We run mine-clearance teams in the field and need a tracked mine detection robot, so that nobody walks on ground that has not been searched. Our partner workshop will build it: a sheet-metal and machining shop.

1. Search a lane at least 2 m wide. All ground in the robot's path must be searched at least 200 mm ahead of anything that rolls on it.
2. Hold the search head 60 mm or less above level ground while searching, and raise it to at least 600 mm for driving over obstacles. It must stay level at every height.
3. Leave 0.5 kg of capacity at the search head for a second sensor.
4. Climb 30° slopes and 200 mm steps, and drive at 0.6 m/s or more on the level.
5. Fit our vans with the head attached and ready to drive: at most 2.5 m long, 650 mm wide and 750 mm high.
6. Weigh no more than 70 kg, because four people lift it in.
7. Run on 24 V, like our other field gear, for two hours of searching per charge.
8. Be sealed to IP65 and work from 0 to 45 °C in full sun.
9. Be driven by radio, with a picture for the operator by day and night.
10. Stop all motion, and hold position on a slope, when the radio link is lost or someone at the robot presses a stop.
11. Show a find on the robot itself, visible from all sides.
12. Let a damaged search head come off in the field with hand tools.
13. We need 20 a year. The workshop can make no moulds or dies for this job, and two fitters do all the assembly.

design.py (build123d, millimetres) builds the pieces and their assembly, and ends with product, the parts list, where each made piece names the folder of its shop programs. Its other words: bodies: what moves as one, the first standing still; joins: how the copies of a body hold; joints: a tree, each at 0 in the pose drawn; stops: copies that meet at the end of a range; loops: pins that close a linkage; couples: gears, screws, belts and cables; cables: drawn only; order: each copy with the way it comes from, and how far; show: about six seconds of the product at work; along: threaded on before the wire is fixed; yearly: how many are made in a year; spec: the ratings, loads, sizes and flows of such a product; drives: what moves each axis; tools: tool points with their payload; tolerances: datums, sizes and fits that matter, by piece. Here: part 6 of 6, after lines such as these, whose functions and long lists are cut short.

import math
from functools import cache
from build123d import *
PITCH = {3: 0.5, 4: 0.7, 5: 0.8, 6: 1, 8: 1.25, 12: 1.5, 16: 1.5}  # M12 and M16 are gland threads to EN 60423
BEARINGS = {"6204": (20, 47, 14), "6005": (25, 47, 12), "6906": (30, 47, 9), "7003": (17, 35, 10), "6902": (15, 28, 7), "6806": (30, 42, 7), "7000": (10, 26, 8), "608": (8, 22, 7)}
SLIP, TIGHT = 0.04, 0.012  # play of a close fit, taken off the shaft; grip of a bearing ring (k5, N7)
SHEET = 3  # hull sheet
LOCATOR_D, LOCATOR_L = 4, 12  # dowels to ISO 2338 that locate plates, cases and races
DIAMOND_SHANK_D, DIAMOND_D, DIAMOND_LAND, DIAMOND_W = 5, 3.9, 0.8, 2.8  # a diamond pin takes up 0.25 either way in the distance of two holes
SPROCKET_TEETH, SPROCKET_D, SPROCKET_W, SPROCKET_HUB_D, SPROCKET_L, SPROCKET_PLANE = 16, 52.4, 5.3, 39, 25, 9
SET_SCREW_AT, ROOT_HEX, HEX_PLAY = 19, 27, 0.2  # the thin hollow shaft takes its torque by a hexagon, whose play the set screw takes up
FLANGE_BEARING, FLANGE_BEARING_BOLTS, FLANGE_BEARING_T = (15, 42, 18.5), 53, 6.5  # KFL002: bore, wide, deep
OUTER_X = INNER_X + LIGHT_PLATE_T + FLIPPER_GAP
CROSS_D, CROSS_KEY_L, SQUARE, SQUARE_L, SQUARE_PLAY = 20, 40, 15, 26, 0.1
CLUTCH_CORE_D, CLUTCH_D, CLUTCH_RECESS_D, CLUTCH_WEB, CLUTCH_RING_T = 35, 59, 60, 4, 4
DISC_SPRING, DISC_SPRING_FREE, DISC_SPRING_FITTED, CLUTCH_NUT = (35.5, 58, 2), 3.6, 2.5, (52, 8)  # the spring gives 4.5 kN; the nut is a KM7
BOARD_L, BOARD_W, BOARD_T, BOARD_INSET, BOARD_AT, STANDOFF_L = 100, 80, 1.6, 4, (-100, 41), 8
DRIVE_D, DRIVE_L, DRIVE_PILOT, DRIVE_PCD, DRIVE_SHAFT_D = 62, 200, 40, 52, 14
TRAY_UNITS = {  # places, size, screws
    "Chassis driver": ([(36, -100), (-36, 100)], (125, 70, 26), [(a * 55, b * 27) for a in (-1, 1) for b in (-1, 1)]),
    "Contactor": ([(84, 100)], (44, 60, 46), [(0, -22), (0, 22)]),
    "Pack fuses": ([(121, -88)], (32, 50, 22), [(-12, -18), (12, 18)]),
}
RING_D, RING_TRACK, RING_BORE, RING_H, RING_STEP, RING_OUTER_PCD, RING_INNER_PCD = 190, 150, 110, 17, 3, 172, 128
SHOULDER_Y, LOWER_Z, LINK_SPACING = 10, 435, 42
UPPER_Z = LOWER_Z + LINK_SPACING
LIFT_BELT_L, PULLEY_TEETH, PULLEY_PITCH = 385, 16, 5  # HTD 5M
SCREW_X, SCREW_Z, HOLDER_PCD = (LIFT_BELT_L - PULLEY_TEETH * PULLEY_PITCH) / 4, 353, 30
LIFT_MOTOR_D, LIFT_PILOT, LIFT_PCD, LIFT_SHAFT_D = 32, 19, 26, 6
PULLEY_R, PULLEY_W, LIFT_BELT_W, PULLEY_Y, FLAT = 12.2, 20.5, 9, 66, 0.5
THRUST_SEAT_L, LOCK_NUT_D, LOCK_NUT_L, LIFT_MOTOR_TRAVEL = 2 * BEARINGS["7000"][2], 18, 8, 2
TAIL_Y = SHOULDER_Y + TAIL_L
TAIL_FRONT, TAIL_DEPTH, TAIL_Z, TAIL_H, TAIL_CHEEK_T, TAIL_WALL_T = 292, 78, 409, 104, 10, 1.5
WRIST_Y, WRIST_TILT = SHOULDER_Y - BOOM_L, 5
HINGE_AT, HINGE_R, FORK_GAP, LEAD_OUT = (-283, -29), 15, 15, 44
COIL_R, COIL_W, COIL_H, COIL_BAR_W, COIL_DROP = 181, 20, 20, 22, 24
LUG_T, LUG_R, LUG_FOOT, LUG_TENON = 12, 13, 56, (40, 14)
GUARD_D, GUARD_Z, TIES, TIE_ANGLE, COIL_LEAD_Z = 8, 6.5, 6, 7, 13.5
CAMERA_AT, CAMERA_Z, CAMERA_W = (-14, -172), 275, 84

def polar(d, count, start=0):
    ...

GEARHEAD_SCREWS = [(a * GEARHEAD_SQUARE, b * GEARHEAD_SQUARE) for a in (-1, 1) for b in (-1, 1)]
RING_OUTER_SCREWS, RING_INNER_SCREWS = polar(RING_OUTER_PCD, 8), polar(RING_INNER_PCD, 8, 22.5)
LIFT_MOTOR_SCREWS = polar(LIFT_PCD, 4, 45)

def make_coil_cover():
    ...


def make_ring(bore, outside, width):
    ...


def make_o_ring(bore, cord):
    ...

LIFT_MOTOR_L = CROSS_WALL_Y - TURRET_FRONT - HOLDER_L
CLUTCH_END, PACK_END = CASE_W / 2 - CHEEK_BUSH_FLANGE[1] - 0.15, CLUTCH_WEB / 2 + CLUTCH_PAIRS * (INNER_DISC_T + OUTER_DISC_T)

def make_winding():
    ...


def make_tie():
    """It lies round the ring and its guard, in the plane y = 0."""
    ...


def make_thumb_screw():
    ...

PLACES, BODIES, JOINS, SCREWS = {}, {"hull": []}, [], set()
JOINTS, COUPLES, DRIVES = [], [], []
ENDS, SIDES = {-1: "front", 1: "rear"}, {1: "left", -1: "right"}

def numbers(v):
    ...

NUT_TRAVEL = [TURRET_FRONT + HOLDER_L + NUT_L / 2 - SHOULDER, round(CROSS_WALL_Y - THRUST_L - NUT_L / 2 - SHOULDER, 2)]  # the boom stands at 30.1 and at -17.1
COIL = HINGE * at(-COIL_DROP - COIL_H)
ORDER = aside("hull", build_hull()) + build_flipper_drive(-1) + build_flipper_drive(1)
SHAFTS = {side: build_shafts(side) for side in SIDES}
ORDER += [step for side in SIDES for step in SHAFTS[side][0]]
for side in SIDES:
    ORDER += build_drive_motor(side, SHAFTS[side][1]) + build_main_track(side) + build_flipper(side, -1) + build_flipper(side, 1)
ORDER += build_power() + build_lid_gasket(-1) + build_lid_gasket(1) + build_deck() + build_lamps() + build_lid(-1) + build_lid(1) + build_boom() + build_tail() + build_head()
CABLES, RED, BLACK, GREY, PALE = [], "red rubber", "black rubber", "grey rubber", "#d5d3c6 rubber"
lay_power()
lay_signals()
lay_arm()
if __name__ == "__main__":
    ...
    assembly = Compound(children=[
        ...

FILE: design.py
        *[place * piece for piece in [make_o_ring(2 * COIL_R, GUARD_D)] for place in PLACES["Rim winding"]],  # Rim winding
        *[place * piece for piece in [make_winding()] for place in PLACES["Winding"]],  # Winding
        *[place * piece for piece in [make_coil_cover()] for place in PLACES["Coil cover"]],  # Coil cover
        *[place * piece for piece in [make_tie()] for place in PLACES["Cable tie"]],  # Cable tie
        *[place * piece for piece in [make_ring(8.4, 22, (FORK_GAP - LUG_T) / 2)] for place in PLACES["Friction washer"]],  # Friction washer
        *[place * piece for piece in [make_thumb_screw()] for place in PLACES["Hinge screw"]],  # Hinge screw
        *[place * piece for piece in [make_ring(8, 24, 8)] for place in PLACES["Hinge nut"]],  # Hinge nut
    ])

# ================================================================ the product
SHEET_AL, BAR_AL, ACETAL, WHITE, GREEN = "aluminium 5052-H32", "aluminium 6061-T6", "acetal (POM)", "white paint", "#4a6238 paint"
MADE = [
    (SHEET_AL, WHITE, "Hull tub, Bulkhead, Deck rim, Box floor, Box side left, Box side right, Box rim, Lid, Deck, Slew base, Turret cover, Tail wall, Tail lid, Main inner plate, Main outer plate"),
    (SHEET_AL, WHITE, "Shoe bracket, Fuse shelf, Battery stop, Tension bridge"),
    (BAR_AL, WHITE, "Torque beam, Pivot boss, Flipper inner plate, Flipper outer plate, Flipper hub, Slew top, Slew front wall, Slew rear wall, Slew side wall, Turret floor, Turret side left, Turret side right, Turret front, Turret rear, Post, Post spacer"),
    (BAR_AL, WHITE, "Link A, Link B, Long brace, Short brace, Shoulder shaft, Lift shaft, Tail cheek, Tail cheek right, Tube saddle, Tube collar, Beacon plate, Wrist frame, Wrist clamp"),
    (BAR_AL, "aluminium", "Main housing, Pivot housing, Main spacer, Flipper spacer, Tension axle, Tip axle, Tip sleeve, Wheel stub, Worm case, Worm cap, Worm cheek, Worm foot, Motor bracket, Motor cradle"),
    (BAR_AL, "aluminium", "Slew spindle, Cross wall, Screw holder, Lift lever, Tube cap, Head stem, Wheel hub, Inner rail sleeve, Outer rail sleeve, Standpipe, Thrust housing, Seal carrier, Tension cap"),
    (BAR_AL, "#5d6b62 paint", "Detector tube"),
    (SHEET_AL, "aluminium", "Tray, Detector sled, Lamp stirrup, Slew pan, Foot shim"),
    (SHEET_AL, "#d8d6c4 paint", "Camera stirrup"),
    ("alloy steel 42CrMo4", "blackened steel", "Cross shaft, Stop boss"),
    ("stainless steel 420", "stainless steel", "Main shaft, Idler shaft, Hollow shaft"),
    ("stainless steel 303", "stainless steel", "Pivot sleeve"),
    (ACETAL, "black plastic", "Track wheel, Tip wheel, Roller, Pivot bush, Slide rail, Tension roller"),
    ("ABS", GREEN, "Coil ring, Coil cover, Coil lug"),
    ("PA12", GREEN, "Extension"),
    ("PA12", "grey plastic", "Chain shoe"),
    ("foam", "black foam", "Deck gasket, Lid gasket, Gearhead seal, Battery pad, Stop pad"),  # closed-cell EPDM
    ("FR4", "green plastic", "Control board, Detector board"),
]


def female(d, spots, depth, top=0, pitch=None):
    return [{"male": False, "d": d, "pitch": pitch or PITCH[d], "from": [x, y, top], "to": [x, y, top - depth]} for x, y in spots]


def male(d, pitch, z0, z1):
    return [{"male": True, "d": d, "pitch": pitch, "from": [0, 0, z0], "to": [0, 0, z1]}]


def cross_thread(d, x0, x1, z):
    return [{"male": False, "d": d, "pitch": PITCH[d], "from": [x0, 0, z], "to": [x1, 0, z]}]


def bought(name, finish, material, grams, **words):
    return {"bought": name, "finish": finish, "material": material, "grams": grams, **words}


DRIVE_MOTOR = "brushless motor 24 V 250 W with gearhead 40:1 for 2 kN side load, encoder and spring brake"
FLIPPER_MOTOR = "brushless motor 24 V 100 W with gearhead 36:1 and spring brake"
SLEW_MOTOR = "brushless motor 24 V 100 W with gearhead 10:1, multi-turn absolute encoder and spring brake"
LIFT_MOTOR = "brushless motor 24 V 40 W with gearhead 28:1 and spring brake"
CLUTCH = "for a wet multi-plate torque limiter with 14 faces, set to 150 Nm"
WORM_WHEEL = "throated worm wheel CuSn12Ni, module 2.5, 32 teeth, matched to its worm for centres of 53"
FLANGE_UNIT = "self-aligning flange bearing KFL002"
RING = "sealed four-point wire-race slewing ring 110 x 190 x 17"
LEAD = "lead screw Tr12x3 with machined ends and bronze trunnion nut"
LAMP, CAMERA = "LED spot lamp 24 V 10 W", "day and night camera 12 V 3 W in a weatherproof housing"
BEARING_KINDS = (
    ("sealed ball bearing", "6906", 45),
    ("sealed ball bearing 2RS C3", "6902", 16),
    ("sealed ball bearing 2RS C3", "6806", 25),
    ("angular contact ball bearing", "7003", 42),
    ("angular contact ball bearing, one of a matched back-to-back pair with light preload,", "7000", 19),
)
sprocket = lambda bore, grams, drive="keyway DIN 6885": bought(f"sprocket 06B-1, 16 teeth, bore {bore} with {drive}", "steel", "steel", grams, threads=cross_thread(5, -SPROCKET_HUB_D / 2, -bore / 2, -SET_SCREW_AT))
pulley = lambda bore: bought(f"timing pulley HTD 5M, {PULLEY_TEETH} teeth, bore {bore}", "aluminium", "aluminium", 20, threads=cross_thread(4, 9, bore / 2, 3.5))
tray_unit = lambda piece, name, finish, grams, material="aluminium": bought(name, finish, material, grams, threads=female(4, TRAY_UNITS[piece][2], -8))
BOUGHT = {
    "Drive motor": bought(DRIVE_MOTOR, "dark grey paint", "steel", 2300, threads=female(5, polar(DRIVE_PCD, 4, 45), 12)),
    "Drive motor shaft": bought(DRIVE_MOTOR, "steel", "steel", 60),
    "Flipper motor": bought(FLIPPER_MOTOR, "dark grey paint", "steel", 1400, threads=female(4, GEARHEAD_SCREWS, 12)),
    "Flipper motor shaft": bought(FLIPPER_MOTOR, "steel", "steel", 20),
    "Slew motor": bought(SLEW_MOTOR, "chrome", "steel", 1700, threads=female(4, GEARHEAD_SCREWS, 12)),
    "Slew motor shaft": bought(SLEW_MOTOR, "steel", "steel", 20),
    "Lift motor": bought(LIFT_MOTOR, "dark grey paint", "steel", 430, threads=female(3, LIFT_MOTOR_SCREWS, 12)),
    "Lift motor shaft": bought(LIFT_MOTOR, "steel", "steel", 8),
    "Worm": bought("case-hardened and ground worm shaft, module 2.5, single start, with journals 17 and a keyed bore 10", "steel", "steel", 255),
    "Worm wheel": bought(f"{WORM_WHEEL}, slotted for clutch discs", "bronze", "bronze", 470),
    "Slew wheel": bought(f"{WORM_WHEEL}, with four holes", "bronze", "bronze", 510),
    "Worm shim": bought("shim ring DIN 988 25 x 35", "steel", "steel", 2),
    "Flange bearing": bought(FLANGE_UNIT, "zinc steel", "zinc", 50),
    "Flange bearing insert": bought(FLANGE_UNIT, "steel", "steel", 25, threads=cross_thread(4, 11, FLANGE_BEARING[0] / 2, FLANGE_BEARING[2] - 2.6)),
    "Clutch hub": bought(f"splined hub with ground journals 30 and bore 20, {CLUTCH}", "blackened steel", "steel", 400, threads=male(CLUTCH_CORE_D, 1.5, PACK_END + CLUTCH_RING_T, CLUTCH_END)),
    "Inner disc": bought(f"hardened inner disc 35 x 59 x 1, {CLUTCH}", "steel", "steel", 14),
    "Outer disc": bought(f"outer disc 37 x 60 x 1.6 with sintered bronze faces, {CLUTCH}", "bronze", "steel", 22),
    "Pressure ring": bought(f"pressure ring 35 x 59 x 4, {CLUTCH}", "blackened steel", "steel", 57),
    "Disc spring": bought(f"disc spring 58 x 35.5 x 2, {DISC_SPRING_FREE} high when free, 4.5 kN at {DISC_SPRING_FITTED}", "blackened steel", "spring steel", 26),
    "Clutch nut": bought("slotted lock nut KM7, M35x1.5", "blackened steel", "steel", 70, threads=female(CLUTCH_CORE_D, [(0, 0)], -CLUTCH_NUT[1], pitch=1.5)),
    "Output seal": bought("sealing ring G 30 x 37 x 4, NBR", "black rubber", "rubber NBR", 3),
    "Breather": bought("gearbox breather M6 with baffle and filter", "brass", "brass", 5, threads=male(6, 1, 0, -5)),
    "Slewing ring outer": bought(RING, "dark grey paint", "aluminium", 450),
    "Slewing ring inner": bought(RING, "dark grey paint", "aluminium", 400, threads=female(5, RING_INNER_SCREWS, RING_H - RING_STEP)),
    "Lead screw": bought(LEAD, "steel", "steel", 105, threads=male(10, 1, LIFT_MOTOR_L - 1, LIFT_MOTOR_L + LOCK_NUT_L + 1)),

    "Lock nut": bought("slotted bearing lock nut M10x1", "blackened steel", "steel", 9, threads=female(10, [(0, 0)], -LOCK_NUT_L, pitch=1)),
    "Lead nut": bought(LEAD, "bronze", "bronze", 140),
    "Main belt": bought("corded rubber track belt 80 x 1275 +4/-0, cog pitch 25", "black rubber", "rubber", 1550),
    "Flipper belt": bought("corded rubber track belt 70 x 1125, cog pitch 25", "black rubber", "rubber", 1200),
    "Transfer chain": bought("roller chain 06B-1, 64 links", "blackened steel", "steel", 250),
    "Motor chain": bought("roller chain 06B-1, 32 links", "blackened steel", "steel", 125),
    "Lift belt": bought(f"timing belt HTD 5M, {LIFT_BELT_L} x {LIFT_BELT_W}", "black rubber", "rubber", 13),
    "Main sprocket": sprocket(20, 150), "Root sprocket": sprocket(ROOT_HEX, 125, "hexagon"), "Motor sprocket": sprocket(DRIVE_SHAFT_D, 170),
    "Motor pulley": pulley(LIFT_SHAFT_D), "Screw pulley": pulley(BEARINGS["608"][0]),
    **{f"Bearing {size} {ring}": {"bought": f"BEARING {size}", "grams": share * grams} for size, grams in (("6204", 106), ("6005", 80), ("608", 12)) for ring, share in (("inner", 0.3), ("outer", 0.7))},
    **{f"Bearing {size} {ring}": bought(f"{kind} {size}", "steel", "steel", share * grams) for kind, size, grams in BEARING_KINDS for ring, share in (("inner", 0.3), ("outer", 0.7))},
    "End bush": bought("self-lubricating polymer bush 20 x 26 x 12, bore D11", "grey plastic", "acetal", 4),
    "End seal": bought("sealing ring G 20 x 26 x 4, NBR", "black rubber", "rubber NBR", 2),
    "Lip seal": bought("radial shaft seal 35 x 47 x 7 with dust lip, NBR", "black rubber", "rubber NBR", 9),
    "Cheek bush": bought("flanged sintered bronze bush 30 x 34, cut to 6", "bronze", "bronze", 15),
    "Link bush": bought("flanged polymer bush 12 x 14 x 7", "grey plastic", "acetal", 0.6),
    "Circlip": bought("circlip DIN 471 35 x 1.5", "blackened steel", "spring steel", 4, flexible=True),
    **{f"Key {size}": bought(f"parallel key DIN 6885 {size}", "steel", "steel", grams) for size, grams in (("6x6x20", 5), ("6x6x28", 7.5), ("6x6x40", 11))},
    "Lever pin": bought("spring pin ISO 8752 6 x 36", "blackened steel", "spring steel", 5),
    "Link dowel": {"bought": "ISO2338 5x14"},
    **{f"Dowel {size}": {"bought": f"ISO2338 {size}", "finish": "stainless steel"} for size in ("4x8", "4x12", "6x28")},
    "Diamond pin": bought(f"diamond locating pin {LOCATOR_D} x {LOCATOR_L}, shank m6, head {DIAMOND_D}", "stainless steel", "stainless steel", 1),
    "Carriage bolt": bought("carriage bolt DIN 603 M8 x 100", "stainless steel", "stainless steel", 46, threads=male(8, 1.25, -78, -100)),
    "Cap screw M4x110": bought("long socket cap screw M4 x 110, class 12.9", "blackened steel", "steel", 12, threads=male(4, 0.7, -90, -110)),
    "V-ring": bought("V-ring VA-28, NBR", "black rubber", "rubber NBR", 2),
    "Sealing washer": bought("bonded sealing washer 6.2 x 16", "stainless steel", "stainless steel", 2),
    "Cover washer": bought("bonded sealing washer 4.5 x 7", "stainless steel", "stainless steel", 0.2),
    "Gasket stop": bought("spacer 4.3 x 8 x 2", "aluminium", "aluminium", 0.2),
    **{f"Washer {size}": {"bought": f"ISO7089 {size}", "finish": "stainless steel"} for size in ("M6", "M8")},
    "Nut M5": {"bought": "ISO4032 M5"}, "Nut M6": {"bought": "ISO4032 M6"}, "Nut M8": {"bought": "ISO4032 M8", "finish": "stainless steel"},
    "Clinch nut": bought("self-clinching nut M6", "zinc steel", "steel", 2.5, threads=female(6, [(0, 0)], 5.5, 4.1)),
    "Socket nut": bought("panel nut M12x1.5", "black plastic", "PA6", 1, threads=female(12, [(0, 0)], -4, pitch=1.5)),
    "Gland nut": bought("panel nut M16x1.5", "black plastic", "PA6", 1, threads=female(16, [(0, 0)], -4, pitch=1.5)),
    "Tail socket": bought("sealed panel socket M12, 8 poles, thread M16x1.5, with leads", "steel", "brass", 20, threads=male(16, 1.5, 0, -8) + male(12, 1, 4, 13)),
    "Head socket": bought("sealed cable socket M12, 4 poles, 250 V, screened, with two-hole seal", "black plastic", "PA6", 18, threads=male(12, 1, 4, 13)),
    **{f"{piece} plug": bought(f"sealed cable plug M12, {poles}, with two-hole seal", "black plastic", "PA6", 18, threads=female(12, [(0, 0)], -8, pitch=1)) for piece, poles in (("Tail", "8 poles"), ("Head", "4 poles, 250 V, screened"))},
    "Standoff": bought("hexagon standoff M3 x 8, male and female", "brass", "brass", 1.3, threads=male(3, 0.5, 0, -5) + female(3, [(0, 0)], STANDOFF_L - 1.5, STANDOFF_L)),
    "Encoder head": bought("read head of an absolute magnetic ring encoder, 5 V", "black plastic", "aluminium", 10),
    "Flipper encoder ring": bought("magnetic ring for an absolute encoder, bore 30", "blackened steel", "aluminium", 21),
    "Shoulder encoder ring": bought("magnetic ring for an absolute encoder, bore 28", "blackened steel", "aluminium", 22),
    "Battery": bought("LiFePO4 battery pack 25.6 V 30 Ah with protection circuit and thermistor", "blue plastic", "ABS", 6200),
    "Chassis driver": tray_unit("Chassis driver", "two-channel brushless motor driver 24 V, 2 x 30 A, with brake outputs and CAN", "aluminium", 300),
    "Arm driver": bought("two-channel brushless motor driver 24 V, 2 x 10 A, with brake outputs, CAN and plug-in terminals", "aluminium", "aluminium", 150),
    "Contactor": tray_unit("Contactor", "DC contactor 100 A, coil 24 V 4 W", "black plastic", 190),
    "Pack fuses": tray_unit("Pack fuses", "covered two-way holder with bolt-down fuses of 80 A and 15 A, 32 V", "black plastic", 55, "PA6"),
    "Fuse": bought("bolt-down fuse 50 A in its holder", "black plastic", "PA6", 50),
    "Branch fuses": bought("two-way blade fuse holder with fuses of 5 A and 10 A", "black plastic", "PA6", 40),
    "Isolator socket": bought("two-pole battery connector 50 A, fixed half", "grey plastic", "PC", 28),
    "Isolator plug": bought("two-pole battery connector 50 A, free half", "grey plastic", "PC", 28),
    "Radio": bought("data and video radio 12 V 5 W", "dark grey paint", "aluminium", 160),
    "Antenna": bought("stub antenna with bulkhead base M12", "black rubber", "ABS", 25, threads=male(12, 1.5, 0, -14)),
    "Hull vent": bought("membrane vent M12x1.5, IP67, 4 l/min at 70 mbar", "black plastic", "PA6", 2, threads=male(12, 1.5, 0, -10)),
    "Charging socket": bought("capped charging socket M12, 30 V 8 A", "black plastic", "PA6", 12, threads=male(12, 1.5, 0, -18)),
    "Stop button": bought("latching emergency stop button 16 mm, 24 V 1 A", "#c0283c plastic", "PA6", 14, threads=male(16, 1, 0, -14)),
    "Stop button nut": bought("panel nut M16x1", "black plastic", "PA6", 1, threads=female(16, [(0, 0)], -4, pitch=1)),
    "Isolator": bought("battery isolator switch 100 A with key", "black plastic", "PA6", 70, threads=male(22, 1.5, 0, 16)),
    "Isolator nut": bought("panel nut M22x1.5", "black plastic", "PA6", 3, threads=female(22, [(0, 0)], -6, pitch=1.5)),
    "Gland": bought("cable gland M16x1.5 with multi-hole seal", "black plastic", "PA6", 7, threads=male(16, 1.5, 0, -8)),
    "Lamp": bought(LAMP, "chrome", "aluminium", 230),
    "Lamp glass": bought(LAMP, "#6a625c plastic", "glass", 15),
    "Camera": bought(CAMERA, "#d8d6c4 paint", "aluminium", 300, threads=cross_thread(5, CAMERA_W / 2, CAMERA_W / 2 - 12, 0) + cross_thread(5, -CAMERA_W / 2, 12 - CAMERA_W / 2, 0)),
    "Camera glass": bought(CAMERA, "#66646c plastic", "glass", 10),
    "Beacon": bought("flashing LED beacon 24 V 3 W with screw terminals", "#a3141c plastic", "PC", 170),
    "O-ring": bought("O-ring 48 x 2, EPDM", "black rubber", "rubber EPDM", 0.6),
    "Winding": bought("screened litz transmit winding 300 uH, 1.5 ohm, potted", "copper", "copper", 260),
    "Rim winding": bought("screened receive winding 300 uH in a PVC hose 8 mm", "#d5d3c6 plastic", "PVC", 90),
    "Cable tie": bought("cable tie 4.5 mm", "white plastic", "PA6", 0.7, flexible=True),
    "Lead tie": bought("short cable tie 4.5 mm", "white plastic", "PA6", 0.3, flexible=True),
    "Motor tie": bought("long cable tie 4.5 mm", "black plastic", "PA6", 1.5, flexible=True),
    "Cable clip": bought("self-adhesive open clip for an M12 coupling", "black plastic", "PA6", 1.5),
    "Lead clip": bought("self-adhesive stand-off clip for a 6 mm cable", "white plastic", "PA6", 1),
    "Lead grommet": bought("two-hole sealing grommet for a 14 mm bore, EPDM", "black rubber", "rubber EPDM", 2),
    **{f"{piece} trim": bought(f"edge trim for {t} mm sheet, EPDM, cut to length", "black rubber", "rubber EPDM", grams) for piece, t, grams in (("Door", SHEET, 4.5), ("Tail", TAIL_WALL_T, 4))},
    "Friction washer": bought("rubber washer 8.4 x 22 x 1.5", "black rubber", "rubber", 0.6),
    "Hinge screw": bought("knurled nylon thumb screw M8 x 44", "#33452a plastic", "PA6", 6, threads=male(8, 1.25, -20, -44)),
    "Hinge nut": bought("knurled nylon nut M8", "#33452a plastic", "PA6", 4, threads=female(8, [(0, 0)], -8)),
}
STANDARDS = {"Cap": "ISO4762", "Button": "ISO7380", "Countersunk": "ISO10642", "Set": "ISO4026", "Hex": "ISO4017"}
BRIGHT = ("Button screw M3", "Button screw M4", "Button screw M6", "Countersunk", "Hex")

product = {
    "name": "Six-track mine detection robot",
    "yearly": 20,
    "pieces": {
        **{name: {"folder": name.lower().replace(" ", "_"), "material": material, "finish": finish} for material, finish, names in MADE for name in names.split(", ")},
        **{name: {"bought": f"{STANDARDS[name.split()[0]]} {name.split()[-1]}", "finish": "stainless steel" if name.startswith(BRIGHT) else "blackened steel"} for name in sorted(SCREWS)},
        **BOUGHT,
    },
    "bodies": BODIES,
    # Every screw and nut goes in with threadlocker, which also seals those that pass through a wall without a sealing washer. Sealant beds the shaft
    #   housings, panel fittings and slew base on the hull and closes the seams of worm cases, slew housing and turret; neither is listed as a join
    # The three worm cases are packed with semi-fluid gear grease, which is not drawn
    "joins": JOINS,
    "joints": JOINTS,
    "stops": [{"joint": "lead nut", "at": end, "between": ["Lead nut-1", other]} for end, other in zip(NUT_TRAVEL, ("Screw holder-1", "Thrust housing-1"))],
    "loops": [
        {"between": ["wrist", "upper boom"], "at": [0, WRIST_Y, UPPER_Z], "axis": [1, 0, 0]},
        {"between": ["tail", "upper boom"], "at": [0, TAIL_Y, UPPER_Z], "axis": [1, 0, 0]},
        {"between": ["lower boom", "lead nut"], "type": "slot", "at": [-SCREW_X, SHOULDER_Y, SCREW_Z], "axis": [1, 0, 0], "along": [0, 0, 1]},
    ],
    "couples": COUPLES,
    "drives": DRIVES,
    "tools": [{"on": "Coil ring-1", "at": numbers(COIL.position), "payload_kg": 0.5}],
    # Rails: the battery gives 25.6 V, 60 A peak, through the 80 A fuse at its terminal, which guards the lead to the nose, the 50 A fuse there, the isolator's
    #   connector and the isolator. The motor rail follows the contactor; when
    #   it drops, all six spring brakes close. The contactor's coil lies behind the stop button and two switches of the control board: a latch that the
    #   button or a lost radio link clears and only the operator's reset sets, and a watchdog timer. The control board takes 24 V, 2 A ahead of the contactor,
    #   through a 5 A branch fuse, and makes 12 V, 1 A (radio, camera) and 5 V, 0.1 A (logic). The detector board filters its 24 V and makes its own 12 V and 5 V.
    #   The charging socket reaches the pack's charge port through a 10 A branch fuse, and the 15 A fuse at the port.
    # Front chassis driver (2 x 30 A): right drive motor with brake and encoder, front flipper motor with brake, front flipper encoder.
    # Rear chassis driver (2 x 30 A): left drive motor with brake and encoder, rear flipper motor with brake, rear flipper encoder.
    # Arm driver (2 x 10 A): slew motor with brake and absolute encoder (rear deck gland); lift motor with brake and shoulder encoder (through the spindle).
    # Control board: CAN to the three drivers, stop button, contactor, lamp and camera (front deck gland), radio, detector board (spindle, turret gland, tail plug).
    # Detector board: beacon (tail plug); transmit winding (black lead) and receive winding (pale lead), through the coupling on the boom's short brace.
    # Every lead of deck and turret ends in a plug under one of the lids: at the control board, fuses and isolator socket in front, at arm driver and radio behind.
    "cables": CABLES,
    "order": ORDER,
    "show": [
        {"move": {"front flipper": 35, "rear flipper": 35, "lift": 12}, "seconds": 1},
        {"move": {"front flipper": 0, "rear flipper": 0, "left drive": 180, "right drive": 180}, "seconds": 1},
        {"move": {"lift": -16}, "seconds": 1},
        {"move": {"slew": 45}, "seconds": 0.8},
        {"move": {"slew": -45}, "seconds": 1.5},
        {"light": True, "seconds": 0.5},
        {"move": {"slew": 0, "lift": 0}, "seconds": 1},
    ],
    "tolerances": {
        "Cross shaft": {
            "general": "ISO 2768-mK",
            "datums": [[(SLIP - CROSS_D) / 2, 0, 0], [SQUARE / 2 - 2, 0, OUTER_X]],
            "features": [{"at": numbers((x, y, s * (OUTER_X - SQUARE_L / 2))), "place": 0.035} for s in SIDES for x, y in polar(SQUARE - SQUARE_PLAY, 4)],
        },
        # Both dowels of a link carry torque. Each shaft is clamped between its two links in the jig, reamed with them, and kept with them as a set
        "together": [[shaft, link] for shaft in ("Lift shaft", "Shoulder shaft") for link in ("Link A", "Link B")],
    },
    "spec": {
        "grams": 70000,
        "volts": 24,
        "ip": 65,
        "loads": [{"joint": drive["joint"], "newton_metres": drive["rated"]} for drive in DRIVES if drive["joint"] in ("front flipper", "lift")],
    },
}
